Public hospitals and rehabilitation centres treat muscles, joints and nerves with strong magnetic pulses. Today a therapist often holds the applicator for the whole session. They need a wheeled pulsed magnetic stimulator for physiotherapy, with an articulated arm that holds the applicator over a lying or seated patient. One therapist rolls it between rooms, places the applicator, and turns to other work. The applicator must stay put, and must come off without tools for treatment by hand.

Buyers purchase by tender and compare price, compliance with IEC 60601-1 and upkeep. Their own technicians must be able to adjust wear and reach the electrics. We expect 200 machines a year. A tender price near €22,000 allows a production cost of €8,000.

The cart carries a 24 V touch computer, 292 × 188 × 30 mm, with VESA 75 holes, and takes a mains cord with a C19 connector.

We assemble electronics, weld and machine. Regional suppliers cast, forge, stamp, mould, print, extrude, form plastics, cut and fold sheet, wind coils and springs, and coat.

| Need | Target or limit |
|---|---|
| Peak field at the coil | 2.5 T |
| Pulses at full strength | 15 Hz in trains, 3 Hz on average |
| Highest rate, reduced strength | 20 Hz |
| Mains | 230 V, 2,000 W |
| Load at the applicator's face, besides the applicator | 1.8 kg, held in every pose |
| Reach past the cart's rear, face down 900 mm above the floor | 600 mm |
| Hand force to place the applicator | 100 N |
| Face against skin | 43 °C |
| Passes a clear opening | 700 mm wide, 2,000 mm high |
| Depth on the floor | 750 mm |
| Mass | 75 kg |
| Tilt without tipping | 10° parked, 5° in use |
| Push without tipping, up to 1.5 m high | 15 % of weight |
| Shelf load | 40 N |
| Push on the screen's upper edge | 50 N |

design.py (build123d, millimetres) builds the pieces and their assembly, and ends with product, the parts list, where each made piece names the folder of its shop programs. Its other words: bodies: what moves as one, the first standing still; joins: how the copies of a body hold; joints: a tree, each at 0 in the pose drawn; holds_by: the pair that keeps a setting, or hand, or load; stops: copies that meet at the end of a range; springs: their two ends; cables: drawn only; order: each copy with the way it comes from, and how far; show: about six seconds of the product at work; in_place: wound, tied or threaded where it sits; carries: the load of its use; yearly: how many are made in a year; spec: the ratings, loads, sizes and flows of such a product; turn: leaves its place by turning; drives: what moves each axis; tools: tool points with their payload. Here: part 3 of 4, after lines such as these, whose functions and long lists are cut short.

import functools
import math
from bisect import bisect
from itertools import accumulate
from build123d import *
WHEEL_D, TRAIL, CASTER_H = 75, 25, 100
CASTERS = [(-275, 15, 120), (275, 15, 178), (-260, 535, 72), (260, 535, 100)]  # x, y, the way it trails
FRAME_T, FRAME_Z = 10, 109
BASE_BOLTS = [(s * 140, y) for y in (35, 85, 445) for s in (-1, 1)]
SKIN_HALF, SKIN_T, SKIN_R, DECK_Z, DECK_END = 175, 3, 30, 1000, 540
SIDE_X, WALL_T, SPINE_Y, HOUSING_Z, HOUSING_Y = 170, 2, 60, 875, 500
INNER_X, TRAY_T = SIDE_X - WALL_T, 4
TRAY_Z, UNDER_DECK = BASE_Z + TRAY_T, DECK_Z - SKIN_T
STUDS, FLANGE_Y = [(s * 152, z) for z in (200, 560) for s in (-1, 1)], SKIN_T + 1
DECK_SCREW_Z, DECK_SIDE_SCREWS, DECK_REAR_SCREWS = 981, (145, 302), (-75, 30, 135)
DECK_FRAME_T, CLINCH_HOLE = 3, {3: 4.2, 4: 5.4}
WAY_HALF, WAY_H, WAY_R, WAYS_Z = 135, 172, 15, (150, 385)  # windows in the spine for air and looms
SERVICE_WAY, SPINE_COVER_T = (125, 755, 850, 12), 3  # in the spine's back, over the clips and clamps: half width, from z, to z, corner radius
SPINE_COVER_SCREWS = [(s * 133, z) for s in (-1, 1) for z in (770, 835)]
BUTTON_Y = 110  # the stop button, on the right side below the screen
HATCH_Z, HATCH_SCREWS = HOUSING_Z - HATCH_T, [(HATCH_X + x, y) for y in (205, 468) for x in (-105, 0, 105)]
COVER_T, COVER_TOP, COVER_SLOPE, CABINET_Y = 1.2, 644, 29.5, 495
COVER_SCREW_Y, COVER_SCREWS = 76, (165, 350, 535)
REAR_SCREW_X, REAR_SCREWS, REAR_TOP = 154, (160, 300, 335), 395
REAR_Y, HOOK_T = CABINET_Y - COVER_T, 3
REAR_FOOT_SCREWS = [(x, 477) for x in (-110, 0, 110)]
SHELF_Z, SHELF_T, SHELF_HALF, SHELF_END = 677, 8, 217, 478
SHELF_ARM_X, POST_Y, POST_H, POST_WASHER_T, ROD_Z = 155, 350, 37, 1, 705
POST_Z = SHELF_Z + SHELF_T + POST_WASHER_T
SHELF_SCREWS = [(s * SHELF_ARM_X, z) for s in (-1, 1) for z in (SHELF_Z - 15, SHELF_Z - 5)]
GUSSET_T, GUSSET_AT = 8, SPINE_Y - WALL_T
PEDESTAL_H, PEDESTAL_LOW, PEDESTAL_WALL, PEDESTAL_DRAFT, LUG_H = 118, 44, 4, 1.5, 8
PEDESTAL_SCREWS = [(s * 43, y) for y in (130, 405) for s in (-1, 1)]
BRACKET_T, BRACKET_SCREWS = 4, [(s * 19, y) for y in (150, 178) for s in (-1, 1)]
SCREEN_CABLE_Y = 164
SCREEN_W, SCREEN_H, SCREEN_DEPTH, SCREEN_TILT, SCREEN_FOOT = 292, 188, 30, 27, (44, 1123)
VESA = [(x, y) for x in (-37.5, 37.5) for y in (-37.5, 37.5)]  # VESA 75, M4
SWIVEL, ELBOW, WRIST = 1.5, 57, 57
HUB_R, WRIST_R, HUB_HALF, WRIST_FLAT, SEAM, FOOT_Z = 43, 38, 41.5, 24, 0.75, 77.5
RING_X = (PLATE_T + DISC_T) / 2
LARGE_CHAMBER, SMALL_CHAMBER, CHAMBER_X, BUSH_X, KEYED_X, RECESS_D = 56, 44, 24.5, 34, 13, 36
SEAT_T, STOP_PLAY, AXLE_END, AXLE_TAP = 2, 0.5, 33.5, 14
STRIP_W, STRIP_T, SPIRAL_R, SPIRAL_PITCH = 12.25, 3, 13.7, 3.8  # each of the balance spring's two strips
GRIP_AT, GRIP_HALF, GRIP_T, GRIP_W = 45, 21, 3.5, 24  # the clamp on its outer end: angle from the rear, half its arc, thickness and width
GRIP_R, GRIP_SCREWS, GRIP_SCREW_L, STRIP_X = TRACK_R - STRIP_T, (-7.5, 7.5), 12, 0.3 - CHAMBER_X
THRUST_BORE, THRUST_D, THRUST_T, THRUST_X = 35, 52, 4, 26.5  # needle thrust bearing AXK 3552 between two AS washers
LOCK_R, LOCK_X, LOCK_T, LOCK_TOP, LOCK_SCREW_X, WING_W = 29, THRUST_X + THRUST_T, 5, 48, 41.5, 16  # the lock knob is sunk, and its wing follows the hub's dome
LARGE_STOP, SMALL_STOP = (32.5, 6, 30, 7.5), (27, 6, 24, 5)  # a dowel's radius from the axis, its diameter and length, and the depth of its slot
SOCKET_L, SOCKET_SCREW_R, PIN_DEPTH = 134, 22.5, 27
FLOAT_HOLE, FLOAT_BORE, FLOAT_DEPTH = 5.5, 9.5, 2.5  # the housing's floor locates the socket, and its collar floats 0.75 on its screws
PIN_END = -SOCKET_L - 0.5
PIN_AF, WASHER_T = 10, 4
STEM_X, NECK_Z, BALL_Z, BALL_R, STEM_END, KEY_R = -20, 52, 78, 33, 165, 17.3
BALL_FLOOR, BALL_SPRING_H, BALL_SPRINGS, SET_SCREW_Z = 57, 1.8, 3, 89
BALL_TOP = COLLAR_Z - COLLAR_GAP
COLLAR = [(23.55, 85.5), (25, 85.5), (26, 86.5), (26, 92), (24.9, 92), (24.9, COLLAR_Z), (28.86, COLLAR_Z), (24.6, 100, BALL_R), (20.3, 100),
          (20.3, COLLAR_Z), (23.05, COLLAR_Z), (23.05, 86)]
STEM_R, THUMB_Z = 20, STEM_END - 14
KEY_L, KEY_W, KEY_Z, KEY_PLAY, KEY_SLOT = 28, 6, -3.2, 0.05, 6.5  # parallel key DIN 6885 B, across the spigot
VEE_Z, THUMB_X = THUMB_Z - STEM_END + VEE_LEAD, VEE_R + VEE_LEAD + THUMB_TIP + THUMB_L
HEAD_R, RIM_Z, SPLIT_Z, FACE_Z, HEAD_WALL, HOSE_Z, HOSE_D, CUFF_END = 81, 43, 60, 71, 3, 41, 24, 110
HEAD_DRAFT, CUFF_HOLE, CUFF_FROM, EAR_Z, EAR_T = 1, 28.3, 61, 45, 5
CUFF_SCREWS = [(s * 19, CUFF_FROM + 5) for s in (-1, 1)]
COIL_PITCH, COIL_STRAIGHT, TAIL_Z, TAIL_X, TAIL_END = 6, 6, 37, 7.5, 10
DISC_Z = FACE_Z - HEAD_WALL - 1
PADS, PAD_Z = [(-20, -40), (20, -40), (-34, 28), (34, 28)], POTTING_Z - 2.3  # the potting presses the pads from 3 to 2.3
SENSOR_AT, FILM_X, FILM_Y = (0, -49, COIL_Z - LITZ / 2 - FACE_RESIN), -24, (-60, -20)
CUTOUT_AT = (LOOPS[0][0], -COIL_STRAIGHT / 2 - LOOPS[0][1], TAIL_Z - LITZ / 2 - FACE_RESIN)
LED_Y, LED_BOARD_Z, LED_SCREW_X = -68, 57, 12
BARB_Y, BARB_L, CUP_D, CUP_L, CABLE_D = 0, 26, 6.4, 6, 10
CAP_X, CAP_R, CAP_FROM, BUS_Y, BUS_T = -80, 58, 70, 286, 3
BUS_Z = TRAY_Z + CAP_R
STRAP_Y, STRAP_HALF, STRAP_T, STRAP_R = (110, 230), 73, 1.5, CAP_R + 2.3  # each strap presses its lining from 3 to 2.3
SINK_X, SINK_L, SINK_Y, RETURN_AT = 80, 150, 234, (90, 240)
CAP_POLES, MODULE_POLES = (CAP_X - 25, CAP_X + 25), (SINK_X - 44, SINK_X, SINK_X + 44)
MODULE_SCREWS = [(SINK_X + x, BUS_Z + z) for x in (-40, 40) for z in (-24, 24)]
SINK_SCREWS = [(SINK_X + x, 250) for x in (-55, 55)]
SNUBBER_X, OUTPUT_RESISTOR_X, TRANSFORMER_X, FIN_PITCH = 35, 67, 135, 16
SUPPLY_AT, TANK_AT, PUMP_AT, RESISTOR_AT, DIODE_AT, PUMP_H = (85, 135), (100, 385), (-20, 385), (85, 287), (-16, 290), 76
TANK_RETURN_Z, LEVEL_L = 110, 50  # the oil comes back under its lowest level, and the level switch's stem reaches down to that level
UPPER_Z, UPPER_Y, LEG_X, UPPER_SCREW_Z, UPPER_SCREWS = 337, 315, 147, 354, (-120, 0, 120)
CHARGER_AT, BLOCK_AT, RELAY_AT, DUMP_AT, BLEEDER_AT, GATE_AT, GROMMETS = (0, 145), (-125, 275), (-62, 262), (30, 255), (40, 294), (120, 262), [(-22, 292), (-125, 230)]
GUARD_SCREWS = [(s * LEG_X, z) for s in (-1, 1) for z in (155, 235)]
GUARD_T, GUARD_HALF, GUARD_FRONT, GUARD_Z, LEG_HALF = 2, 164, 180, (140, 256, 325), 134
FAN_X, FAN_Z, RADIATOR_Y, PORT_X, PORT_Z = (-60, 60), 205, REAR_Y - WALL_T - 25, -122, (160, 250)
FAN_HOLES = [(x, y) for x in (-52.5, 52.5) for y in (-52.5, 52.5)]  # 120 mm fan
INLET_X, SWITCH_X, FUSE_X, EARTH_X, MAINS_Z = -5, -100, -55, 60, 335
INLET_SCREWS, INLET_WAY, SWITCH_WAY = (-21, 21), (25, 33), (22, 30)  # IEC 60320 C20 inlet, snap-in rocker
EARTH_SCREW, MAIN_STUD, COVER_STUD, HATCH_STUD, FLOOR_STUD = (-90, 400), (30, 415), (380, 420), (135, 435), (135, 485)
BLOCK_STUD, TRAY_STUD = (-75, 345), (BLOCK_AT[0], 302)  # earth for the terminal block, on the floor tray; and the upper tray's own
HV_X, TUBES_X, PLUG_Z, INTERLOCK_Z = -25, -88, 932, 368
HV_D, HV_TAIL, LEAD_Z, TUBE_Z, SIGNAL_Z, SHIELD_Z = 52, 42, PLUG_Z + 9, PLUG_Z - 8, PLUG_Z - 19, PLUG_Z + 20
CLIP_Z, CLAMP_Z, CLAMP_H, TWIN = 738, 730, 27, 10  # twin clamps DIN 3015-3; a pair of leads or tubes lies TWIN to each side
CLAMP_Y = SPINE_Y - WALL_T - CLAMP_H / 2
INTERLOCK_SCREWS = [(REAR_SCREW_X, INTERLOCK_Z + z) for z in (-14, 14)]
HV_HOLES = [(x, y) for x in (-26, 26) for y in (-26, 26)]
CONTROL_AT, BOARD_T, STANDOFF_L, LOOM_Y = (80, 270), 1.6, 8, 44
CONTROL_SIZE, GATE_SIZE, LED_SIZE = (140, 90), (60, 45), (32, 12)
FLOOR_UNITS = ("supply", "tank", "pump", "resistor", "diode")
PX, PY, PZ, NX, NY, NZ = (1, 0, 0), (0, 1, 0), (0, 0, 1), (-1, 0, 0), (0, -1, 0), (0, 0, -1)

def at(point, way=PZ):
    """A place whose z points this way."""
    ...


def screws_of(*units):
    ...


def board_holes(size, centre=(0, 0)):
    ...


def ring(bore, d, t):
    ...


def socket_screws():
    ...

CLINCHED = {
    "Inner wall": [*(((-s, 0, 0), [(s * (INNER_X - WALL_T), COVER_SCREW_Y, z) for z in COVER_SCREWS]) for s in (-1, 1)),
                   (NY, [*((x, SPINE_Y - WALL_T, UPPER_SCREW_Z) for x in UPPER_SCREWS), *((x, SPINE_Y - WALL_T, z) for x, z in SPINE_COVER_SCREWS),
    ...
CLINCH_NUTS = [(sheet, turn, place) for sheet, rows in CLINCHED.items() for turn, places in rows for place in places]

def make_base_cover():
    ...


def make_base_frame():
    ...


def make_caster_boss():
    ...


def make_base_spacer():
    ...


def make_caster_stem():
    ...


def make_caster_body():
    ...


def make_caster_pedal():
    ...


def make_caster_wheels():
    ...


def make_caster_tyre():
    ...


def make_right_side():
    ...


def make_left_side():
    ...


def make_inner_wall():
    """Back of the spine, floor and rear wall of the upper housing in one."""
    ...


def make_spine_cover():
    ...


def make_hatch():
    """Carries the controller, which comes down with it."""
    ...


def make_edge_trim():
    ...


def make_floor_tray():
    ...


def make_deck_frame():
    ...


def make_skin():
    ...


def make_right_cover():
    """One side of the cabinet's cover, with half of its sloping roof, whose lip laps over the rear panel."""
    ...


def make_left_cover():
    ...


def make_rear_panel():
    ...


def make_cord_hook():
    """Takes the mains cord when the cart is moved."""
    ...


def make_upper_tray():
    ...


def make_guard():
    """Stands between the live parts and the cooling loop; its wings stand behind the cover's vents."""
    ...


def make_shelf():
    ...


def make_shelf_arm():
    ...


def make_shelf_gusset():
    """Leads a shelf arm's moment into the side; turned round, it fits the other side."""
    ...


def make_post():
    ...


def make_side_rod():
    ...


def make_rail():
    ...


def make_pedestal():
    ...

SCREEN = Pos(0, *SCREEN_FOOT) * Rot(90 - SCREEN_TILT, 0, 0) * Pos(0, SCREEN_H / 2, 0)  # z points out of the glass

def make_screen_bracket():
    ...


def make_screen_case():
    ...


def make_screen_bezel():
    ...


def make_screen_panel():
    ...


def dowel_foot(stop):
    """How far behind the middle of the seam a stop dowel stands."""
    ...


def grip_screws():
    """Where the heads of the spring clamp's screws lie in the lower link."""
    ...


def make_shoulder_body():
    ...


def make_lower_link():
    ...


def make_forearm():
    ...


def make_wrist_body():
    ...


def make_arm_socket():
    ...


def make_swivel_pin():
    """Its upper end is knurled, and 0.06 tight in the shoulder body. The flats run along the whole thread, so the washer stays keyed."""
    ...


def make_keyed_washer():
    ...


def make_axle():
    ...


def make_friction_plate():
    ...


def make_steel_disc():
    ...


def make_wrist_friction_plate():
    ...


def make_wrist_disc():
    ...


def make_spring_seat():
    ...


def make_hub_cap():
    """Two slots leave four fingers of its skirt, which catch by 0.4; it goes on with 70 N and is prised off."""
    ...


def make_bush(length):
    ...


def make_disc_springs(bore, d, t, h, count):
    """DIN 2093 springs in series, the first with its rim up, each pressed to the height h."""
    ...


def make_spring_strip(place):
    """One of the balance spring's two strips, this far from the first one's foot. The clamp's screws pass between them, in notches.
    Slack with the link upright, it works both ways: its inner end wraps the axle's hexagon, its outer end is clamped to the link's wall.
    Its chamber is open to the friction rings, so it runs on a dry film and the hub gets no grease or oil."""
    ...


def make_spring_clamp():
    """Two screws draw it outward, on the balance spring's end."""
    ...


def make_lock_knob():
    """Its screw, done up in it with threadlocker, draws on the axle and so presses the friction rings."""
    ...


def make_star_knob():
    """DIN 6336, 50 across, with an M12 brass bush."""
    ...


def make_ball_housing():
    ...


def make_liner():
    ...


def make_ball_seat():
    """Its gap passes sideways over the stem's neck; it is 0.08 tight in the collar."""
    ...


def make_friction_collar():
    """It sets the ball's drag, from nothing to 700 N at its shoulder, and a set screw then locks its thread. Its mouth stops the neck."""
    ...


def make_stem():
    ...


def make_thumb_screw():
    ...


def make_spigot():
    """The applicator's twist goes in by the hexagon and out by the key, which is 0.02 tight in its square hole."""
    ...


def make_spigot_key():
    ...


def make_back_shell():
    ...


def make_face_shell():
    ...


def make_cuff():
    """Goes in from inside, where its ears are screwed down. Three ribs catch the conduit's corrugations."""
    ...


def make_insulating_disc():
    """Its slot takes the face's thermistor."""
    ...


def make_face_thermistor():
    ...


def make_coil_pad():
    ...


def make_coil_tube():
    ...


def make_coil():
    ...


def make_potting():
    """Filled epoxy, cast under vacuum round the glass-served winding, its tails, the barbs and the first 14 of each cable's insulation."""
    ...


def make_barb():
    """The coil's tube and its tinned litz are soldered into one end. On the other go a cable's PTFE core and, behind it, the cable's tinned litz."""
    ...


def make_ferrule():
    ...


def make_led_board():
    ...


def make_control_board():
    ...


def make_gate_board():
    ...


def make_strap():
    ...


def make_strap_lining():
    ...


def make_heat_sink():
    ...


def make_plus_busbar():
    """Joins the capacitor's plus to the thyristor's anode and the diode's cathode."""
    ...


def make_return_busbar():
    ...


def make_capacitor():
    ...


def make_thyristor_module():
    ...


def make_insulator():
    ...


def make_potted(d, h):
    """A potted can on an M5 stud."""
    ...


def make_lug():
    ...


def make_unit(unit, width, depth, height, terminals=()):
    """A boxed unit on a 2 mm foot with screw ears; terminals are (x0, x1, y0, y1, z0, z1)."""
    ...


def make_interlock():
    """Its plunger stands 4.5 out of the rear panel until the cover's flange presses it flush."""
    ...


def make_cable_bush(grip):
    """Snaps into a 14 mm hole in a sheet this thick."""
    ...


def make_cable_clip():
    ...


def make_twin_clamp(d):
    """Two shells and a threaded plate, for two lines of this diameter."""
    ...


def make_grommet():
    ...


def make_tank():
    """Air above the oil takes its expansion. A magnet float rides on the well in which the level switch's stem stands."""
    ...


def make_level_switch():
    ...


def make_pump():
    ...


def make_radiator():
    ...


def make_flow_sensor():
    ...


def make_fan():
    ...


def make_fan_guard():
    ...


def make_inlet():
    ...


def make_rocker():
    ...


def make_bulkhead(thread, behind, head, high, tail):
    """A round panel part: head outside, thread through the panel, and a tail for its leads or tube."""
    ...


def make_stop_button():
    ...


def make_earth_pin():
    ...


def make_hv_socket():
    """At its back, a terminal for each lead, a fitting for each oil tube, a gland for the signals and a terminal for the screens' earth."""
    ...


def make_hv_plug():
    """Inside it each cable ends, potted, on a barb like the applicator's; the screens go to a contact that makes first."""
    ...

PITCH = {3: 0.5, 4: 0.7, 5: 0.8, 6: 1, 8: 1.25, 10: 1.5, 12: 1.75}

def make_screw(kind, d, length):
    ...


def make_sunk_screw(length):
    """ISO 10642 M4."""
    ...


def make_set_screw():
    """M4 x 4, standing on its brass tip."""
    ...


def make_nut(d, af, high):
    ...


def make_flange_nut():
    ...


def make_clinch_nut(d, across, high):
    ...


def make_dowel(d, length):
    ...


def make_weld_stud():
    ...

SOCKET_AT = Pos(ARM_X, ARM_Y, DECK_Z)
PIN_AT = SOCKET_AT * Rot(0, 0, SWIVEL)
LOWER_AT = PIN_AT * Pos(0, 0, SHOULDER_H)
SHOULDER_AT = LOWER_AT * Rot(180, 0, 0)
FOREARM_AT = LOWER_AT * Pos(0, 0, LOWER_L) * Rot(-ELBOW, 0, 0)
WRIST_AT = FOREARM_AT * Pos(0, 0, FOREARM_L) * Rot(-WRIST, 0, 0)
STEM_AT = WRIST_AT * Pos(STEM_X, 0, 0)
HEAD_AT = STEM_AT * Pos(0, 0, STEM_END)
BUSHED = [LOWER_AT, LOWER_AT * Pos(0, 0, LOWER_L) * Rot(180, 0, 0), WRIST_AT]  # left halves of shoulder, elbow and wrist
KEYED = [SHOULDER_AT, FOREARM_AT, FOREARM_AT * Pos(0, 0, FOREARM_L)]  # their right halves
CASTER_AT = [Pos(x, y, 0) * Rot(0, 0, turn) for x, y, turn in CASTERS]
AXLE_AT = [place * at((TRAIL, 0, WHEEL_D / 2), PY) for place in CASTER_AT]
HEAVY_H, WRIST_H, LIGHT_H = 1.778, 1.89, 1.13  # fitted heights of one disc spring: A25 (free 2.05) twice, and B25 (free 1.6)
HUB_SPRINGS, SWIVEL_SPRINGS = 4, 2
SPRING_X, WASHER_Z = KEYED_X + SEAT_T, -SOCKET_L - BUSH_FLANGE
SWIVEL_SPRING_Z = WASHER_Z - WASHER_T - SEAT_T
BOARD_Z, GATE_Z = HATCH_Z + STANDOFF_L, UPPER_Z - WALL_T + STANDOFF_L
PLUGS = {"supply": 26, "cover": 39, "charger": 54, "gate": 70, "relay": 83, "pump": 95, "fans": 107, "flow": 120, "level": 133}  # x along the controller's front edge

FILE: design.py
REAR_PLUGS = {"screen": 40, "applicator": 70, "stop": 105}  # x along its rear edge
PLUG_EDGE = CONTROL_SIZE[1] / 2 - 7


def along_hub(frames, x, way=PX):
    return [frame * at((x, 0, 0), way) for frame in frames]


def on_tray(points, z):
    return [Pos(x, y, z) for x, y in points]


def facing(way, y, points):
    return [at((x, y, z), way) for x, z in points]


def sideways(x, points):
    return [at((s * x, y, z), (s, 0, 0)) for s in (-1, 1) for y, z in points]


if __name__ == "__main__":
    m3x6, m4x6, m4x10 = (make_screw("cap", *size) for size in ((3, 6), (4, 6), (4, 10)))
    m5x12, m5x16, m6x16, m8x16 = (make_screw("cap", *size) for size in ((5, 12), (5, 16), (6, 16), (8, 16)))
    panel_screw, short_screw = make_screw("button", 4, 8), make_screw("button", 4, 6)

    bonds = [at((INNER_X, *COVER_STUD), NX), Pos(*HATCH_STUD, HOUSING_Z), Pos(*FLOOR_STUD, HOUSING_Z + WALL_T),
             *on_tray([MAIN_STUD, BLOCK_STUD], TRAY_Z), Pos(*TRAY_STUD, UPPER_Z)]
    terminals = [(x, BUS_Z) for x in (*CAP_POLES, *MODULE_POLES)]
    bus_top, tails = BUS_Y + BUS_T, (-TAIL_X, TAIL_X)

    def copies(places, piece):
        return [place * piece for place in places]

    assembly = Compound(children=[
        Location() * make_base_frame(),  # Base frame-1
        *copies([Pos(x, y, CASTER_H) for x, y, _ in CASTERS], make_caster_boss()),  # Caster boss
        *copies([Pos(x, y, 0) for x, y, _ in CASTERS], make_caster_stem()),  # Caster stem
        *copies(CASTER_AT, make_caster_body()),  # Caster body
        *copies(CASTER_AT, make_caster_pedal()),  # Caster pedal
        *copies(AXLE_AT, make_caster_wheels()),  # Caster wheels
        *copies([place * Pos(0, 0, z) for place in AXLE_AT for z in (-16.3, 16.3)], make_caster_tyre()),  # Caster tyre
        Location() * make_base_cover(),  # Base cover-1
        *copies(on_tray(BASE_BOLTS, FRAME_Z + FRAME_T), make_base_spacer()),  # Base spacer
        *copies(on_tray(BASE_BOLTS, TRAY_Z), m8x16),  # Base screw
        Location() * make_floor_tray(),  # Floor tray-1
        Location() * make_inner_wall(),  # Inner wall-1
        *copies([at(place, turn) for _, turn, place in CLINCH_NUTS], make_clinch_nut(4, 7.9, 2)),  # Clinch nut
        *copies([at((0, SPINE_Y, z), NY) for z in WAYS_Z], make_edge_trim()),  # Edge trim
        *copies([at((x, GUSSET_AT, CLIP_Z), NY) for x in PLUGS.values()], make_cable_clip()),  # Cable clip
        at((HV_X, GUSSET_AT, CLAMP_Z), NY) * make_twin_clamp(12),  # Lead clamp-1
        at((TUBES_X, GUSSET_AT, CLAMP_Z), NY) * make_twin_clamp(9),  # Tube clamp-1
        *copies(facing(PY, SPINE_Y, [(x, CLAMP_Z) for x in (HV_X, TUBES_X)]), make_screw("cap", 6, 35)),  # Clamp screw
        Location() * make_spine_cover(),  # Spine cover-1
        *copies(facing(PY, SPINE_Y + SPINE_COVER_T, SPINE_COVER_SCREWS), panel_screw),  # Spine cover screw
        Location() * make_hatch(),  # Hatch-1
        *copies([at((x, y, HATCH_Z), NZ) for x, y in HATCH_SCREWS], short_screw),  # Hatch screw
        Location() * make_left_side(),  # Left side-1
        Location() * make_right_side(),  # Right side-1
        Location() * make_deck_frame(),  # Deck frame-1
        *copies([*sideways(SIDE_X, [(y, DECK_SCREW_Z) for y in DECK_SIDE_SCREWS]), *facing(PY, HOUSING_Y, [(x, DECK_SCREW_Z) for x in DECK_REAR_SCREWS])], panel_screw),  # Deck screw
        Location() * make_skin(),  # Skin-1
        *copies(facing(PY, SKIN_T, STUDS), make_weld_stud()),  # Skin stud
        *copies(bonds, make_weld_stud()),  # Bonding stud
        *copies([*facing(PY, FLANGE_Y + WALL_T, STUDS), *(place * Pos(0, 0, FLANGE_Y - SKIN_T) for place in bonds)], make_flange_nut()),  # Stud nut
        Location() * make_left_cover(),  # Left cover-1
        Location() * make_right_cover(),  # Right cover-1
        *copies([*sideways(INNER_X + COVER_T, [(COVER_SCREW_Y, z) for z in COVER_SCREWS]),
                 *facing(PY, CABINET_Y, [(-REAR_SCREW_X, REAR_SCREWS[0]), *((REAR_SCREW_X, z) for z in REAR_SCREWS)])], short_screw),  # Cover screw
        Location() * make_cord_hook(),  # Cord hook-1
        *copies(facing(PY, CABINET_Y + HOOK_T, [(-REAR_SCREW_X, z) for z in REAR_SCREWS[1:]]), make_screw("button", 4, 10)),  # Hook screw
        Location() * make_rear_panel(),  # Rear panel-1
        *copies(on_tray(REAR_FOOT_SCREWS, TRAY_Z + WALL_T), m4x6),  # Rear panel screw
        Location() * make_shelf(),  # Shelf-1
        *copies([Pos(s * SHELF_ARM_X, SPINE_Y, SHELF_Z) for s in (-1, 1)], make_shelf_arm()),  # Shelf arm
        *copies([Pos(s * SHELF_ARM_X, GUSSET_AT - GUSSET_T / 2, 0) * Rot(0, 0, 90 - 90 * s) for s in (-1, 1)], make_shelf_gusset()),  # Shelf gusset
        *copies(facing(NY, GUSSET_AT - GUSSET_T, SHELF_SCREWS), make_screw("cap", 5, 20)),  # Shelf arm screw
        *copies([Pos(s * SHELF_ARM_X, POST_Y, SHELF_Z + SHELF_T) for s in (-1, 1)], ring(5.3, 20, POST_WASHER_T)),  # Post washer
        *copies([Pos(s * SHELF_ARM_X, POST_Y, POST_Z) for s in (-1, 1)], make_post()),  # Post
        *copies(facing(PY, SPINE_Y, [(s * SHELF_ARM_X, ROD_Z) for s in (-1, 1)]), make_side_rod()),  # Side rod
        *copies(facing(NY, GUSSET_AT - GUSSET_T, [(s * SHELF_ARM_X, ROD_Z) for s in (-1, 1)]), make_screw("cap", 4, 16)),  # Rod screw
        Pos(0, POST_Y, POST_Z + POST_H) * make_rail(),  # Rail-1
        *copies([Pos(s * SHELF_ARM_X, POST_Y, POST_Z + POST_H + 4) for s in (-1, 1)], make_screw("button", 5, 60)),  # Rail screw
        Pos(0, 0, DECK_Z) * make_pedestal(),  # Pedestal-1
        *copies([at((x, y, UNDER_DECK - DECK_FRAME_T), NZ) for x, y in PEDESTAL_SCREWS], m5x16),  # Pedestal screw
        Location() * make_screen_bracket(),  # Screen bracket-1
        *copies(on_tray(BRACKET_SCREWS, DECK_Z + PEDESTAL_H + BRACKET_T), m5x12),  # Bracket screw
        Pos(0, SCREEN_CABLE_Y, DECK_Z) * make_cable_bush(SKIN_T),  # Cable bush-1
        Pos(0, SCREEN_CABLE_Y, DECK_Z + PEDESTAL_H + BRACKET_T) * make_cable_bush(BRACKET_T),  # Bracket bush-1
        SCREEN * make_screen_case(),  # Screen case-1
        SCREEN * make_screen_bezel(),  # Screen bezel-1
        SCREEN * make_screen_panel(),  # Screen panel-1
        *copies([SCREEN * at((x, y, -SCREEN_DEPTH - BRACKET_T), NZ) for x, y in VESA], m4x10),  # Screen screw
        SOCKET_AT * make_arm_socket(),  # Arm socket-1
        *copies([SOCKET_AT * Pos(x, y, 6 - FLOAT_DEPTH) for x, y in socket_screws()], make_screw("button", 4, 12)),  # Socket screw
        *copies([SOCKET_AT * at((0, 0, 6), NZ), SOCKET_AT * Pos(0, 0, -SOCKET_L)], make_bush(19.5)),  # Swivel bush
        PIN_AT * make_swivel_pin(),  # Swivel pin-1
        PIN_AT * at((0, 0, WASHER_Z), NZ) * make_keyed_washer(),  # Keyed washer-1
        PIN_AT * at((0, 0, SWIVEL_SPRING_Z), NZ) * make_disc_springs(12.2, 25, 0.9, LIGHT_H, SWIVEL_SPRINGS),  # Light disc springs-1
        *copies([PIN_AT * at((0, 0, SWIVEL_SPRING_Z - SWIVEL_SPRINGS * LIGHT_H), NZ), *along_hub(KEYED[2:], SPRING_X + HUB_SPRINGS * WRIST_H)], make_star_knob()),  # Star knob
        SHOULDER_AT * make_shoulder_body(),  # Shoulder body-1
        LOWER_AT * make_lower_link(),  # Lower link-1
        FOREARM_AT * make_forearm(),  # Forearm-1
        WRIST_AT * make_wrist_body(),  # Wrist body-1
        *copies(along_hub(KEYED, 0), make_axle()),  # Axle
        *copies(along_hub(BUSHED, -BUSH_X), make_bush(BUSH_X - CHAMBER_X)),  # Hub bush
        *copies([hub * at((-dowel_foot(LARGE_STOP), 0, LARGE_STOP[0]), PX) for hub in BUSHED[:2]], make_dowel(*LARGE_STOP[1:3])),  # Stop dowel
        WRIST_AT * at((-dowel_foot(SMALL_STOP), 0, SMALL_STOP[0]), PX) * make_dowel(*SMALL_STOP[1:3]),  # Wrist dowel-1
        *copies(along_hub(BUSHED[:2], -RING_X), make_friction_plate()),  # Friction plate
        *copies(along_hub(KEYED[:2], RING_X, NX), make_steel_disc()),  # Steel disc
        BUSHED[2] * at((-RING_X, 0, 0), PX) * make_wrist_friction_plate(),  # Wrist friction plate-1
        KEYED[2] * at((RING_X, 0, 0), NX) * make_wrist_disc(),  # Wrist disc-1
        LOWER_AT * at((STRIP_X, 0, 0), PX) * make_spring_strip(0),  # Left spring strip-1
        LOWER_AT * at((STRIP_X + STRIP_W, 0, 0), PX) * make_spring_strip(STRIP_W),  # Right spring strip-1
        LOWER_AT * at((STRIP_X, 0, 0), PX) * Rot(0, 0, GRIP_AT - 90) * make_spring_clamp(),  # Spring clamp-1
        *copies([LOWER_AT * place for place in grip_screws()], make_sunk_screw(GRIP_SCREW_L)),  # Spring screw
        *copies([*along_hub(KEYED, KEYED_X), PIN_AT * at((0, 0, WASHER_Z - WASHER_T), NZ)], make_spring_seat()),  # Spring seat
        *copies(along_hub(KEYED[:2], SPRING_X), make_disc_springs(12.2, 25, 1.5, HEAVY_H, HUB_SPRINGS)),  # Heavy disc springs
        KEYED[2] * at((SPRING_X, 0, 0), PX) * make_disc_springs(12.2, 25, 1.5, WRIST_H, HUB_SPRINGS),  # Wrist disc springs-1
        *copies(along_hub(KEYED[:2], SPRING_X + HUB_SPRINGS * HEAVY_H), make_nut(12, 18, 6)),  # Lock nut
        *copies(along_hub(KEYED[:2], THRUST_X), ring(THRUST_BORE, THRUST_D, THRUST_T)),  # Thrust bearing
        *copies(along_hub(KEYED[:2], 0), make_lock_knob()),  # Lock knob
        *copies(along_hub(KEYED[:2], LOCK_SCREW_X), make_screw("cap", 6, 20)),  # Lock screw
        *copies(along_hub(BUSHED, -HUB_HALF, NX), make_hub_cap()),  # Hub cap
        STEM_AT * make_ball_housing(),  # Ball housing-1
        STEM_AT * Pos(0, 0, BALL_FLOOR) * make_screw("button", 8, 16),  # Neck screw-1
        STEM_AT * Pos(0, KEY_R, NECK_Z - 5.5) * make_dowel(3, 10),  # Housing pin-1
        STEM_AT * Pos(0, 0, BALL_FLOOR) * make_disc_springs(18.3, 35.5, 0.9, BALL_SPRING_H, BALL_SPRINGS),  # Ball spring-1
        STEM_AT * make_liner(),  # Liner-1
        STEM_AT * make_stem(),  # Stem-1
        STEM_AT * make_ball_seat(),  # Ball seat-1
        STEM_AT * make_friction_collar(),  # Friction collar-1
        STEM_AT * at((COLLAR[2][0], 0, SET_SCREW_Z), PX) * make_set_screw(),  # Collar screw-1
        STEM_AT * at((-THUMB_X, 0, THUMB_Z), NX) * make_thumb_screw(),  # Thumb screw-1
        HEAD_AT * make_back_shell(),  # Back shell-1
        HEAD_AT * make_spigot(),  # Spigot-1
        HEAD_AT * Pos(0, 0, KEY_Z) * make_spigot_key(),  # Spigot key-1
        HEAD_AT * make_face_shell(),  # Face shell-1
        HEAD_AT * make_cuff(),  # Cuff-1
        *copies([HEAD_AT * Pos(x, y, EAR_Z + EAR_T) for x, y in CUFF_SCREWS], make_screw("tapping", 2.9, 13)),  # Cuff screw
        HEAD_AT * Pos(0, 0, DISC_Z) * make_insulating_disc(),  # Insulating disc-1
        HEAD_AT * make_coil(),  # Coil-1
        HEAD_AT * make_coil_tube(),  # Coil tube-1
        HEAD_AT * make_potting(),  # Potting-1
        *copies([HEAD_AT * Pos(x, y, PAD_Z) for x, y in PADS], make_coil_pad()),  # Coil pad
        *copies([HEAD_AT * at((x, BARB_Y, TAIL_Z), PY) for x in tails], make_barb()),  # Barb
        *copies([HEAD_AT * at((x, BARB_Y, TAIL_Z), PY) for x in tails], make_ferrule()),  # Ferrule
        HEAD_AT * at(SENSOR_AT, NZ) * make_dowel(5, 3),  # Thermistor-1
        HEAD_AT * Pos(0, 0, DISC_Z) * make_face_thermistor(),  # Face thermistor-1
        HEAD_AT * at(CUTOUT_AT, NZ) * make_dowel(8, 4),  # Thermal cut-out-1
        HEAD_AT * at((0, LED_Y, LED_BOARD_Z + BOARD_T), NZ) * make_led_board(),  # LED board-1
        *copies([HEAD_AT * at((s * LED_SCREW_X, LED_Y, LED_BOARD_Z), NZ) for s in (-1, 1)], make_screw("tapping", 2.9, 9.5)),  # LED board screw
        HEAD_AT * Pos(0, LED_Y, 30.3) * make_dowel(3, 25),  # Light pipe-1
        at((CAP_X, CAP_FROM, BUS_Z), PY) * make_capacitor(),  # Capacitor-1
        *copies([Pos(CAP_X, y, TRAY_Z) for y in STRAP_Y], make_strap()),  # Strap
        *copies([Pos(CAP_X, y, BUS_Z) for y in STRAP_Y], make_strap_lining()),  # Strap lining
        *copies([Pos(CAP_X + s * STRAP_HALF, y, TRAY_Z + STRAP_T) for y in STRAP_Y for s in (-1, 1)], m4x6),  # Strap screw
        Location() * make_heat_sink(),  # Heat sink-1
        *copies(on_tray(SINK_SCREWS, TRAY_Z + 6), m4x10),  # Sink screw
        at((SINK_X, SINK_Y, BUS_Z), PY) * make_thyristor_module(),  # Thyristor module-1
        *copies(facing(PY, SINK_Y + 8, MODULE_SCREWS), m6x16),  # Module screw
        at((RETURN_AT[0], SINK_Y, RETURN_AT[1]), PY) * make_insulator(),  # Insulator-1
        at((SNUBBER_X, SINK_Y, RETURN_AT[1]), PY) * make_potted(40, 36),  # Snubber-1
        at((OUTPUT_RESISTOR_X, SINK_Y, RETURN_AT[1]), PY) * make_potted(20, 30),  # Output resistor-1
        at((TRANSFORMER_X, SINK_Y, RETURN_AT[1]), PY) * make_potted(28, 22),  # Gate transformer-1
        Location() * make_plus_busbar(),  # Plus busbar-1
        Location() * make_return_busbar(),  # Return busbar-1
        *copies([at((MODULE_POLES[2], BUS_Y, BUS_Z), PY) * Rot(0, 0, 180), at((RETURN_AT[0], bus_top, RETURN_AT[1]), PY) * Rot(0, 0, 180)], make_lug()),  # Lug
        *copies(facing(PY, bus_top, terminals) + facing(PY, bus_top + 3, [RETURN_AT]), ring(8.4, 18, 2)),  # Terminal washer
        *copies(facing(PY, bus_top + 2, terminals), m8x16),  # Terminal screw
        at((RETURN_AT[0], bus_top + 5, RETURN_AT[1]), PY) * make_screw("cap", 8, 20),  # Return screw-1
        Pos(*SUPPLY_AT, TRAY_Z) * make_unit("supply", 130, 74, 38, [(40, 60, -12, 12, 37, 46), (-60, -40, -12, 12, 37, 46)]),  # Power supply-1
        Pos(*TANK_AT, TRAY_Z) * make_tank(),  # Tank-1
        Pos(TANK_AT[0] - 25, TANK_AT[1] + 15, TRAY_Z + 180) * make_level_switch(),  # Level switch-1
        Pos(*PUMP_AT, TRAY_Z) * make_pump(),  # Pump-1
        Pos(*RESISTOR_AT, TRAY_Z) * make_unit("resistor", 66, 26, 26, [(-43, 43, -2, 2, 11, 15)]),  # Charging resistor-1
        Pos(*DIODE_AT, TRAY_Z) * make_unit("diode", 30, 24, 30),  # Reversal diode-1
        *copies(on_tray(screws_of(*FLOOR_UNITS), TRAY_Z + 2), m4x6),  # Floor unit screw
        Pos(*EARTH_SCREW, TRAY_Z) * ring(4.3, 8, 0.5),  # Earth washer-1
        Pos(*EARTH_SCREW, TRAY_Z + 0.5) * m4x6,  # Earth screw-1
        Location() * make_upper_tray(),  # Upper tray-1
        *copies([*facing(PY, SPINE_Y + WALL_T, [(x, UPPER_SCREW_Z) for x in UPPER_SCREWS]), *on_tray([(s * LEG_X, UPPER_Y + 14) for s in (-1, 1)], TRAY_Z + WALL_T)], m4x6),  # Tray screw
        *copies(on_tray(GROMMETS, UPPER_Z - WALL_T), make_grommet()),  # Grommet
        Location() * make_guard(),  # Guard-1
        *copies(facing(PY, UPPER_Y + GUARD_T, GUARD_SCREWS), short_screw),  # Guard screw
        Pos(*CHARGER_AT, UPPER_Z) * make_unit("charger", 270, 120, 105, [(-125, -95, 59, 68, 60, 80), (-40, -5, 59, 68, 60, 80), (40, 70, -66, -59, 60, 75)]),  # Charger-1
        Pos(*BLOCK_AT, UPPER_Z) * make_unit("block", 32, 24, 24),  # Terminal block-1
        Pos(*RELAY_AT, UPPER_Z) * make_unit("relay", 36, 36, 50),  # Dump relay-1
        Pos(*DUMP_AT, UPPER_Z) * make_unit("dump", 66, 26, 26, [(-43, 43, -2, 2, 11, 15)]),  # Dump resistor-1
        Pos(*BLEEDER_AT, UPPER_Z) * make_unit("bleeder", 50, 11, 14, [(-33, 33, -1, 1, 6, 8)]),  # Bleeder-1
        *copies(on_tray(screws_of("charger", "block", "relay", "dump", "bleeder"), UPPER_Z + 2), m4x6),  # Upper unit screw
        Pos(*CONTROL_AT, BOARD_Z) * make_control_board(),  # Control board-1
        Pos(*GATE_AT, GATE_Z) * make_gate_board(),  # Gate board-1
        *copies([*on_tray(board_holes(CONTROL_SIZE, CONTROL_AT), HATCH_Z), *on_tray(board_holes(GATE_SIZE, GATE_AT), UPPER_Z - WALL_T),
                 *facing(NY, REAR_Y, INTERLOCK_SCREWS)], ring(3, CLINCH_HOLE[3], STANDOFF_L)),  # Standoff
        *copies(on_tray(board_holes(CONTROL_SIZE, CONTROL_AT), BOARD_Z + BOARD_T) + on_tray(board_holes(GATE_SIZE, GATE_AT), GATE_Z + BOARD_T), m3x6),  # Board screw
        at((REAR_SCREW_X, REAR_Y - STANDOFF_L, INTERLOCK_Z), PY) * make_interlock(),  # Cover switch-1
        *copies(facing(NY, REAR_Y - STANDOFF_L - 2, INTERLOCK_SCREWS), m3x6),  # Cover switch screw
        at((0, RADIATOR_Y, FAN_Z), NY) * make_radiator(),  # Radiator-1
        at((PORT_X, RADIATOR_Y - 30, PORT_Z[1]), NY) * make_flow_sensor(),  # Flow sensor-1
        *copies(facing(NY, REAR_Y - WALL_T, [(x, FAN_Z) for x in FAN_X]), make_fan()),  # Fan
        *copies(facing(PY, REAR_Y, [(x, FAN_Z) for x in FAN_X]), make_fan_guard()),  # Fan guard
        *copies(facing(PY, REAR_Y + 2, [(x + u, FAN_Z + v) for x in FAN_X for u, v in FAN_HOLES]), make_screw("cap", 4, 35)),  # Fan screw
        at((INLET_X, REAR_Y, MAINS_Z), PY) * make_inlet(),  # Mains inlet-1
        at((SWITCH_X, REAR_Y, MAINS_Z), PY) * make_rocker(),  # Mains switch-1
        *copies(facing(PY, REAR_Y + 2, [(INLET_X, MAINS_Z + v) for v in INLET_SCREWS]), make_screw("button", 3, 6)),  # Mains screw
        *copies(facing(NY, REAR_Y - WALL_T, [(INLET_X, MAINS_Z + v) for v in INLET_SCREWS]), make_clinch_nut(3, 6.3, 1.5)),  # Inlet nut
        *copies(facing(PY, REAR_Y, [(FUSE_X, MAINS_Z + v) for v in (-16, 16)]), make_bulkhead(12, 25, 16, 9, 8)),  # Fuse holder
        *copies(facing(NY, REAR_Y - WALL_T, [(FUSE_X, MAINS_Z + v) for v in (-16, 16)]), make_nut(12, 18, 6)),  # Panel nut
        at((EARTH_X, REAR_Y, MAINS_Z), PY) * make_earth_pin(),  # Earth stud-1
        at((EARTH_X, REAR_Y - WALL_T, MAINS_Z), NY) * ring(6.4, 11, 0.7),  # Earth nut washer-1
        at((EARTH_X, REAR_Y - WALL_T - 0.7, MAINS_Z), NY) * make_nut(6, 10, 5.2),  # Earth nut-1
        at((SIDE_X, BUTTON_Y, PLUG_Z), PX) * make_stop_button(),  # Stop button-1
        at((INNER_X, BUTTON_Y, PLUG_Z), NX) * make_nut(16, 24, 8),  # Button nut-1
        at((HV_X, HOUSING_Y, PLUG_Z), PY) * make_hv_socket(),  # Applicator socket-1
        *copies(facing(PY, HOUSING_Y + 3, [(HV_X + x, PLUG_Z + z) for x, z in HV_HOLES]), panel_screw),  # Connector screw
        at((HV_X, HOUSING_Y, PLUG_Z), PY) * make_hv_plug(),  # Applicator plug-1
    ])


# ---------------------------------------------------------------- the product
def n(name, *numbers):
    """Names of copies: the first, those of the given numbers, or those in a range."""
    return [f"{name}-{k}" for number in numbers or (1,) for k in (number if isinstance(number, range) else (number,))]


def each(name, count):
    return n(name, range(1, count + 1))


def one(*names):
    return [f"{name}-1" for name in names]


def point(frame, x=0, y=0, z=0):
    return [round(v, 3) for v in (frame * Pos(x, y, z)).position]


def way(frame, direction):
    return [round(v, 6) for v in (frame * Pos(direction)).position - frame.position]


def made(material, finish, **more):
    return {"material": material, "finish": finish, **more}


def bought(name, finish="zinc steel", grams=None, threads=(), **more):
    return {"bought": name, "finish": finish, **({"grams": grams} if grams else {}), **({"threads": list(threads)} if threads else {}), **more}


def thread(male, d, z0, z1, x=0, y=0, pitch=None):
    return {"male": male, "d": d, "pitch": pitch or PITCH[d], "from": [x, y, z0], "to": [x, y, z1]}


def put(names, come=PZ, travel=60, **more):
    return {"put": names, "from": list(come), "travel": travel, **more}


def into_cabinet(names, lift=40):
    return {"put": names, "path": [[0, 0, lift], [0, 560, 0]]}


def group(name, *steps):
    return {"group": name, "steps": list(steps)}

def cable(d, finish, *corners, body="cart", frame=Location()):
    """A cable along straight runs, bent round each corner at a little over three diameters."""
    corners = [Vector(point(frame, *c)) for c in corners]
    ways = [(b - a).normalized() for a, b in zip(corners, corners[1:])]
    through = [(corners[0], ways[0])]
    for corner, a, b in zip(corners[1:], ways, ways[1:]):
        reach = 3.3 * d * math.tan(math.radians(a.get_angle(b)) / 2)
        through += [(corner - a * reach, a), (corner + b * reach, b)]
    through.append((corners[-1], ways[-1]))
    return {"d": d, "finish": finish, "through": [[body, [round(v, 2) for v in p], [round(v, 3) for v in w]] for p, w in through]}


def loom(plug, d, z, *rest):
    """From a plug on the controller's front edge down the spine, and into the cabinet at the height z."""
    x, y = PLUGS[plug], CONTROL_AT[1] - PLUG_EDGE
    return cable(d, "grey plastic", (x, y, BOARD_Z + 4), (x, y, 912), (x, LOOM_Y, 912), (x, LOOM_Y, z), *rest)


def to_rear_plug(plug, d, *start):
    x, y = REAR_PLUGS[plug], CONTROL_AT[1] + PLUG_EDGE
    return cable(d, "grey plastic", *start, (x, y, start[-1][2]), (x, y, BOARD_Z + 4))


def pulse_lead(side, *start):
    """35 mm2, from a lug up the spine and through its clamp to the socket."""
    x = HV_X + side * TWIN
    return cable(12, "orange plastic", *start, (*start[-1][:2], 400), (x, start[-1][1], 620), (x, CLAMP_Y, 690), (x, CLAMP_Y, LEAD_Z), (x, HOUSING_Y - HV_TAIL, LEAD_Z))


def oil_tube(side, finish, *start):
    """From the cabinet up the spine and through its clamp to the socket."""
    x, end = TUBES_X + side * TWIN, HV_X + side * TWIN
    return cable(9, finish, *start, (x, CLAMP_Y, start[-1][2]), (x, CLAMP_Y, TUBE_Z), (x, 250, TUBE_Z), (end, 400, TUBE_Z), (end, HOUSING_Y - HV_TAIL, TUBE_Z))


def in_head(d, finish, *corners):
    return cable(d, finish, *corners, body="applicator", frame=HEAD_AT)


def hose():
    """Two oil-cooled high-voltage cables and a screened signal cable in one conduit, which is caught and bonded in cuff and plug."""
    # Each cable, 10 across: a PTFE oil core 4.8 x 4, 16 mm2 of litz, 1 of extruded silicone (tested at 10 kV), an earthed screen and a sheath.
    # The two are twisted and served with aramid yarn, which takes the 1000 N/m that they repel with.
    hanging = [(-154, 821, 1416), (-138, 810, 1280), (-116, 811, 1145), (-100, 820, 1008), (-94, 832, 860), (-102, 828, 715), (-128, 796, 622),
               (-166, 722, 602), (-190, 655, 685), (-172, 640, 794), (-124, 650, 884), (-58, 642, 926)]
    points = [Vector(point(HEAD_AT, 0, CUFF_END + 4, HOSE_Z)), *map(Vector, hanging), Vector(HV_X, HOUSING_Y + 66, PLUG_Z)]
    ways = [way(HEAD_AT, PY), *([round(v, 3) for v in ((b - p).normalized() + (p - a).normalized()).normalized()] for a, p, b in zip(points, points[1:], points[2:])), NY]
    through = [["applicator" if k < 2 else "cart", list(p), list(w)] for k, (p, w) in enumerate(zip(points, ways))]
    return {"d": HOSE_D, "finish": "#dfe2d8 plastic", "through": [["applicator", point(HEAD_AT, 0, CUFF_END - 15, HOSE_Z), ways[0]], *through]}


def clinch(sheet):
    """A sheet gets its nuts, each row from the side that it faces."""
    return [{"put": one(sheet)}, *(put([f"Clinch nut-{k}" for k, nut in enumerate(CLINCH_NUTS, 1) if nut[:2] == (sheet, turn)], turn, 15) for turn, _ in CLINCHED[sheet])]


def bond(k, come):
    return [put(n("Bonding stud", k), come, 20), put(n("Stud nut", 4 + k), come, 20)]


def hub_steps(k, *spring):
    """Bush, dowel and friction plate go into a link's left half, and then the axle, which pilots it onto the right half."""
    come, behind = way(LOWER_AT, PX), way(LOWER_AT, NX)
    return [put(n("Hub bush", k), behind), put([DOWELS[k - 1]], come), put([PLATES[k - 1]], come), *spring, put(n("Axle", k), behind, 100)]


def close_hub(k, *parts):
    return [put([name], way(LOWER_AT, PX)) for name in (f"Spring seat-{k}", *parts)]


def lock_steps(k):
    return [group(f"lock {k}", {"put": n("Lock knob", k)}, put(n("Lock screw", k), way(LOWER_AT, PX))), *close_hub(k, *lock(k)[:3], f"@lock {k}")]


def left_half(k):
    return [f"Hub bush-{k}", DOWELS[k - 1], PLATES[k - 1], f"Hub cap-{k}"]


def right_half(k):
    return [f"Axle-{k}", f"Spring seat-{k}", DISCS[k - 1]]


def lock(k):
    return [f"{name}-{k}" for name in ("Heavy disc springs", "Lock nut", "Thrust bearing", "Lock knob", "Lock screw")]


def caster(k):
    return [*(f"Caster {part}-{k}" for part in ("stem", "body", "pedal", "wheels")), *n("Caster tyre", 2 * k - 1, 2 * k)]


def hinge(name, on, moves, frame, axis, swing, pose=0, **more):
    return {"name": name, "type": "hinge", "on": on, "moves": moves, "at": point(frame), "axis": way(frame, axis), "range": [-swing - pose, swing - pose], **more}


DARK, BLACK, WHITE, STEEL, ALU = "#33352f paint", "#262626 paint", "#f3f3ec plastic", "zinc steel", "aluminium"
CASTER, PANEL_PC, SIDE_ON = "twin-wheel caster 75 mm with foot brake ahead of the wheels, 70 mm swing, M12 stem, 60 kg", "11.6 inch touch panel computer 24 V 12 W, VESA 75", {"swivel": 90 - SWIVEL}
DOWELS, HARD = each("Stop dowel", 2) + one("Wrist dowel"), "stainless spring steel 301"
PLATES, DISCS = each("Friction plate", 2) + one("Wrist friction plate"), each("Steel disc", 2) + one("Wrist disc")
MADE = {
    "Base frame": made("mild steel S235", BLACK), "Caster boss": made("mild steel S235", BLACK), "Base spacer": made("mild steel S235", STEEL),
    "Base cover": made("ABS", "#979993 paint"), "Floor tray": made("mild steel S235", DARK), "Inner wall": made("steel DC01", DARK),
    "Left side": made("steel DC01", DARK), "Right side": made("steel DC01", DARK), "Deck frame": made("mild steel S235", STEEL),
    "Skin": made("aluminium 5052-H32", "#bab59c paint"), "Left cover": made("steel DC01", DARK), "Right cover": made("steel DC01", DARK),
    "Cord hook": made("steel DC01", DARK), "Hatch": made("steel DC01", DARK), "Rear panel": made("steel DC01", DARK), "Upper tray": made("galvanised steel DX51D", STEEL),
    "Spine cover": made("ABS V0", "#33352f plastic"),
    "Guard": made("PC V0", "clear"), "Shelf": made("acrylic", "clear"), "Shelf gusset": made("structural steel S355", DARK), "Shelf arm": made("aluminium 6061-T6", ALU),
    "Post": made("stainless steel 303", "stainless steel"), "Side rod": made("stainless steel 303", "stainless steel"), "Rail": made("stainless steel 304", "stainless steel"),
    "Pedestal": made("aluminium A356", "#77786f paint"), "Screen bracket": made("structural steel S355", BLACK),
    "Arm socket": made("free-cutting steel 11SMnPb30", "blackened steel"), "Swivel pin": made("steel C45", STEEL, threads=[thread(True, 12, PIN_END - 25, PIN_END - 3)]),
    **{link: made("aluminium A356", BLACK) for link in ("Shoulder body", "Lower link", "Forearm", "Wrist body")},
    "Keyed washer": made("stainless steel 304", "stainless steel"), "Axle": made("alloy steel 42CrMo4", STEEL, threads=[thread(True, 12, AXLE_END, SPRING_X)]),
    "Spring clamp": made("alloy steel 42CrMo4", STEEL), "Lock knob": made("aluminium 6061-T6", BLACK),
    **{disc: made(HARD, "stainless steel") for disc in ("Steel disc", "Wrist disc")},
    **{plate: made("phenolic laminate", "#2b2b2b plastic") for plate in ("Friction plate", "Wrist friction plate")},
    "Spring seat": made(HARD, "stainless steel"), "Hub cap": made("acetal (POM)", "#2b2b2b plastic"),
    "Ball housing": made("aluminium 6061-T6", BLACK, threads=[thread(False, 52, BALL_TOP, 86, pitch=1.5)]),
    "Liner": made("acetal (POM)", "white plastic"), "Ball seat": made("acetal (POM)", "#2b2b2b plastic"), "Spigot": made("stainless steel 303", "stainless steel"),
    "Stem": made("aluminium 6061-T6", "#3a3a35 anodised aluminium"), "Friction collar": made("aluminium 6061-T6", BLACK, threads=[thread(True, 52, 85.5, 92, pitch=1.5)]),
    "Back shell": made("PC-ABS V0", WHITE), "Face shell": made("PC-ABS V0", WHITE), "Cuff": made("PA12", "#f3f3ec paint"), "Insulating disc": made("PC V0", "clear"),
    "Coil tube": made("stainless steel 316", "stainless steel"), "Coil pad": made("silicone", "red rubber"), "Barb": made("brass C360", "brass"),
    "Strap": made("galvanised steel DX51D", STEEL), "Heat sink": made("aluminium 6063-T6", ALU), "Plus busbar": made("copper", "copper"), "Return busbar": made("copper", "copper"),
    "LED board": made("FR4", "green plastic"), "Control board": made("FR4", "green plastic"), "Gate board": made("FR4", "green plastic"),
}
STANDARD = {  # Screws and nuts without a serration or spring washer are set with threadlocker, but for those of cover, hatch and boards.
    "ISO4762 M3x6": ["Board screw", "Cover switch screw"], "ISO4762 M4x10": ["Screen screw", "Sink screw"], "ISO4762 M4x16": ["Rod screw"], "ISO4762 M4x35": ["Fan screw"],
    "ISO4762 M4x6": ["Rear panel screw", "Strap screw", "Floor unit screw", "Earth screw", "Tray screw", "Upper unit screw"],
    "ISO4762 M5x12": ["Bracket screw"], "ISO4762 M5x20": ["Shelf arm screw"], "ISO4762 M5x16": ["Pedestal screw"], "ISO4762 M6x16": ["Module screw"], "ISO4762 M6x35": ["Clamp screw"],
    "ISO4762 M6x20": ["Lock screw"], "ISO10642 M4x12": ["Spring screw"],
    "ISO4762 M8x16": ["Base screw", "Terminal screw"], "ISO4762 M8x20": ["Return screw"], "ISO7380 M3x6": ["Mains screw"],
    "ISO7380 M4x6": ["Guard screw", "Hatch screw"], "ISO7380 M4x8": ["Connector screw", "Spine cover screw"], "ISO7380 M4x10": ["Hook screw"], "ISO7380 M4x12": ["Socket screw"],
    "ISO7380 M5x60": ["Rail screw"], "ISO7380 M8x16": ["Neck screw"], "TAPPING 2.9x9.5": ["LED board screw"], "TAPPING 2.9x13": ["Cuff screw"], "STANDOFF M3x8": ["Standoff"],
    "CLINCH M4": ["Clinch nut"], "CLINCH M3": ["Inlet nut"], "ISO4035 M12": ["Lock nut"], "ISO4032 M6": ["Earth nut"],
    "ISO4035 M12x1": ["Panel nut"], "ISO4035 M16x1": ["Button nut"],
}
BOUGHT = {
    **{name: {"bought": size} for size, names in STANDARD.items() for name in names},
    "Deck screw": bought("ISO7380 M4x8", "blackened steel"), "Cover screw": bought("ISO7380 M4x6", "blackened steel"),
    **{name: bought(f"hardened dowel pin ISO 8734 {size}", "steel", grams, material="bearing steel 100Cr6")
       for name, size, grams in (("Stop dowel", "6 x 30", 6.6), ("Wrist dowel", "6 x 24", 5), ("Housing pin", "3 x 10", 0.6))},
    "Earth washer": bought("serrated lock washer DIN 6798 M4", STEEL, 0.2), "Earth nut washer": bought("serrated lock washer DIN 6798 M6", STEEL, 0.4),
    "Terminal washer": bought("conical spring washer DIN 6796 M8, pressed flat", STEEL, 3),
    "Bonding stud": bought("steel weld stud M4 x 10 with a 16 mm foot", STEEL, 2.5, [thread(True, 4, 10, 1)], material="mild steel S235"),
    "Edge trim": bought("rubber edge trim for 2 mm sheet, 860 long", "black rubber", 12, material="rubber EPDM"),
    "Cable clip": bought("self-adhesive nylon cable clip for 4 to 5 mm", "white plastic", 1, material="PA6"),
    **{name: bought(f"twin pipe clamp DIN 3015-3 for 2 x {d}, with its threaded plate", "#2f6b45 plastic", 42, [thread(False, 6, CLAMP_H - 3, CLAMP_H + 3)])
       for name, d in (("Lead clamp", 12), ("Tube clamp", 9))},
    "Strap lining": bought("self-adhesive rubber strip 20 x 3", "black rubber", 8, material="rubber EPDM"),
    "Ferrule": bought("brass crimp ferrule 11 x 18", "brass", 2, material="brass C260"),
    "Caster stem": bought(CASTER, STEEL, 45, [thread(True, 12, CASTER_H + 15, CASTER_H)]), "Caster body": bought(CASTER, "#2a2a2a plastic", 90),
    "Caster pedal": bought(CASTER, "#8c8e8a plastic", 10), "Caster wheels": bought(CASTER, "#8a8a7c plastic", 120), "Caster tyre": bought(CASTER, "black plastic", 15),
    "Skin stud": bought("weld stud M4 x 10 with a 16 mm foot", ALU, 0.9, [thread(True, 4, 10, 1)], material="aluminium 5052-H32"),
    "Stud nut": bought("serrated flange nut DIN 6923 M4", STEEL, 1.3, [thread(False, 4, 0, 4.6)]),
    "Screen case": bought(PANEL_PC, "#6d6e6c plastic", 750, [thread(False, 4, -SCREEN_DEPTH, 8 - SCREEN_DEPTH, x, y) for x, y in VESA]),
    "Screen bezel": bought(PANEL_PC, "#050508 plastic", 100), "Screen panel": bought(PANEL_PC, "#1f2a30 plastic", 280),
    "Swivel bush": bought("flanged polymer plain bush 25 x 28 x 21", "#4a4a48 plastic", 5, material="PA6-GF30"),
    "Hub bush": bought("flanged plain bush 25 x 28 x 11, steel with a PTFE lining", "steel", 14),
    "Light disc springs": bought("two disc springs DIN 2093 B25, free height 3.2, 800 N as fitted", "blackened steel", 5, material="spring steel"),
    "Wrist disc springs": bought("four disc springs DIN 2093 A25, free height 8.2, 1200 N as fitted", "blackened steel", 18, material="spring steel"),
    "Heavy disc springs": bought("four disc springs DIN 2093 A25, free height 8.2, 1990 N as fitted", "blackened steel", 18, material="spring steel"),
    "Ball spring": bought("three disc springs DIN 2093 C35.5, free height 6.15, 400 N as fitted", "blackened steel", 15, material="spring steel"),
    **{f"{side} spring strip": bought(f"flat spiral spring, strip 12.25 x 3 x 545, its outer end notched twice in the {edge} edge, 51CrV4 at 1600 MPa, peened, "
                                      "with a bonded dry-film lubricant, 16.5 N m at 90 degrees", "blackened steel", 184, material="spring steel")
       for side, edge in (("Left", "right"), ("Right", "left"))},
    "Thrust bearing": bought("needle thrust bearing AXK 3552 with two washers AS 3552", "steel", 33, material="bearing steel 100Cr6"),
    "Collar screw": bought("set screw M4 x 4 with a brass tip", "blackened steel", 0.3, [thread(True, 4, 4.5, 0.5)]),
    "Spigot key": bought("parallel key DIN 6885 B 6 x 6 x 28, stainless", "stainless steel", 8, material="stainless steel 316"),
    "Post washer": bought("nylon washer 5.3 x 20 x 1", "white plastic", 0.3, material="PA6"),
    "Coil": bought("profiled litz wire 450 x 0.2, 14 mm2, 5.6 square with a hollow core, glass-served", "copper", 385, material="copper"),
    "Star knob": bought("star knob DIN 6336 50, M12 brass bush", "black plastic", 45, [thread(False, 12, 0, 22)], material="PA6-GF30"),
    "Thumb screw": bought("knurled thumb screw M6 x 14 with cone point", "blackened steel", 6, [thread(True, 6, 0, -11)]),
    "Lug": bought("tubular copper cable lug 35 mm2 M8", "copper", 18, material="copper"),
    "Potting": bought("filled epoxy casting resin, 1.2 W/m K, 20 kV/mm", "#3a2a20 plastic", 235),
    "Face thermistor": bought("thin-film NTC thermistor 10 k, 0.5 thick", "#c98a2b plastic", 0.1),
    "Thermal cut-out": bought("bimetal thermal cut-out 60 C, 24 V 1 A, insulated", "white plastic", 1),
    "Thermistor": bought("NTC thermistor 10 k, insulated disc", "black plastic", 0.3), "Light pipe": bought("light pipe 3 x 25", "clear", 0.2, material="PC"),
    "Capacitor": bought("film pulse capacitor 180 uF 2 kV, 10 kA peak, 116 x 200", ALU, 2600, [thread(False, 8, 216, 202, x - CAP_X) for x in CAP_POLES]),
    "Thyristor module": bought("fast thyristor and diode module 3.6 kV, 12 kA surge, turn-off time 80 us, 1 kV/us", "#d8d5c8 plastic", 1100, [thread(False, 8, 52, 38, x - SINK_X) for x in MODULE_POLES]),
    "Insulator": bought("standoff insulator 52 mm, M8, 3 kV", "#9c2f22 plastic", 50, [thread(True, 8, 0, -9), thread(False, 8, 52, 38)]),
    "Snubber": bought("RC snubber 0.68 uF 4.7 ohm 3 kV, potted", "#2d5fa8 plastic", 85, [thread(True, 5, 0, -8)]),
    "Output resistor": bought("pulse resistor 2.2 k 15 W, 3 kV, non-inductive, potted in a stud can", "brass", 22, [thread(True, 5, 0, -8)]),
    "Gate transformer": bought("gate pulse transformer 2:1, 5 kV isolation, potted", "black plastic", 35, [thread(True, 5, 0, -8)]),
    "Power supply": bought("medical power supply 230 V to 24 V 100 W, enclosed", ALU, 480),
    "Charger": bought("medical capacitor charger 230 V 1900 W, 2 kV 1500 J/s, with fan and inhibit input", ALU, 3900),
    "Charging resistor": bought("aluminium-clad resistor 47 ohm 100 W, 2.5 kV", "brass", 115),
    "Reversal diode": bought("fast diode 4 kV, 100 A repetitive peak, potted with its 10 ohm resistor", "black plastic", 55),
    "Terminal block": bought("shrouded mains terminal block, 3 poles 20 A", "grey plastic", 30),
    "Dump relay": bought("high-voltage relay 5 kV, normally closed, coil 24 V 2 W", "black plastic", 110),
    "Dump resistor": bought("aluminium-clad resistor 1 k 100 W, 2.5 kV", "brass", 115), "Bleeder": bought("aluminium-clad resistor 220 k 25 W, 2.5 kV", "brass", 25),
    "Cover switch": bought("plunger interlock switch 24 V 1 A, closes after 2 of its 7 mm stroke", "black plastic", 20), "Grommet": bought("grommet 22 x 16 for 2 mm sheet", "black rubber", 2, material="rubber EPDM"),
    "Cable bush": bought("nylon snap-in cable bush 14 for 3 mm sheet", "black plastic", 1, material="PA6"),
    "Bracket bush": bought("nylon snap-in cable bush 14 for 4 mm sheet", "black plastic", 1, material="PA6"),
    "Tank": bought("coolant tank 1.1 l with vented filler cap, magnet float and compression fittings, filled with 0.95 l of insulating silicone oil 5 cSt", "#e6e6dc plastic", 1300, [thread(False, 8, 180, 168, -25, 15)]),
    "Level switch": bought(f"reed level switch 24 V, M8, stem {LEVEL_L} long", "black plastic", 10, [thread(True, 8, 0, -10)]),
    "Pump": bought("gear pump 24 V 25 W, 1 l/min, with a relief valve at 6 bar, on rubber feet, with compression fittings", "black plastic", 520),
    "Radiator": bought("radiator 240 x 120 x 30, G1/4, with a compression fitting, filled", BLACK, 750, [*(thread(False, 4, 0, 8, x + u, v) for x in FAN_X for u, v in FAN_HOLES),
                                                                            thread(False, 13.16, 30, 20, PORT_X, PORT_Z[1] - FAN_Z, 1.337)]),
    "Flow sensor": bought("flow and temperature sensor 5 V, G1/4 with O-ring, compression fitting", "black plastic", 35, [thread(True, 13.16, 0, -8, pitch=1.337)]),
    "Fan": bought("fan 120 x 25, 24 V 5 W", "black plastic", 160), "Fan guard": bought("finger guard for a 120 mm fan", "chrome", 35),
    "Mains inlet": bought("mains inlet IEC 60320 C20 with medical filter, 250 V 16 A", "black plastic", 130),
    "Mains switch": bought("two-pole snap-in rocker switch 250 V 16 A, 22 x 30, splash-proof", "#1f7a3a plastic", 30),
    "Fuse holder": bought("splash-proof fuse holder with fuse 5 x 20 T 10 A 250 V", "black plastic", 10, [thread(True, 12, 0, -25, pitch=1)]),
    "Earth stud": bought("equipotential earth stud DIN 42801 M6", "brass", 12, [thread(True, 6, 0, -16)]),
    "Stop button": bought("emergency stop button 16 mm, two break contacts 24 V", "red plastic", 25, [thread(True, 16, 0, -14, pitch=1)]),
    "Applicator socket": bought("keyed hybrid socket: two 3 kV contacts, two self-sealing oil couplings 10 bar, earth, signal and interlock contacts", "#55585a plastic", 250),
    "Applicator plug": bought("keyed latching hybrid plug: two 3 kV contacts, two self-sealing oil couplings 10 bar, earth and signal contacts", "#d9dbd3 plastic", 230),
}

product = {
    "name": "Pulsed magnetic stimulator cart with articulated arm",
    "yearly": 200,
    "pieces": {**{name: {"folder": name.lower().replace(" ", "_"), **piece} for name, piece in MADE.items()}, **BOUGHT},
    "bodies": {
        "cart": one("Base frame"),
        "shoulder": one("Shoulder body", "Swivel pin", "Keyed washer", "Light disc springs", "Star knob") + right_half(1) + lock(1) + ["Spring seat-4"],
        "lower link": one("Lower link", "Left spring strip", "Right spring strip", "Spring clamp") + each("Spring screw", 2) + left_half(1) + left_half(2),
        "forearm": one("Forearm", "Wrist disc springs") + right_half(2) + lock(2) + right_half(3) + ["Star knob-2"],
        "wrist": one("Wrist body", "Ball housing", "Neck screw", "Housing pin", "Ball spring", "Liner", "Ball seat", "Friction collar", "Collar screw") + left_half(3),
        "applicator": one("Stem", "Thumb screw", "Back shell", "Spigot", "Spigot key", "Face shell", "Cuff", "Insulating disc", "Coil", "Coil tube", "Potting", "Thermistor",
                          "Face thermistor", "Thermal cut-out", "LED board", "Light pipe")
        + each("Coil pad", 4) + [name for piece in ("Barb", "Ferrule", "Cuff screw", "LED board screw") for name in each(piece, 2)],
        **{f"caster {k}": caster(k)[1:3] for k in range(1, 5)},
        **{f"wheels {k}": caster(k)[3:] for k in range(1, 5)},
    },
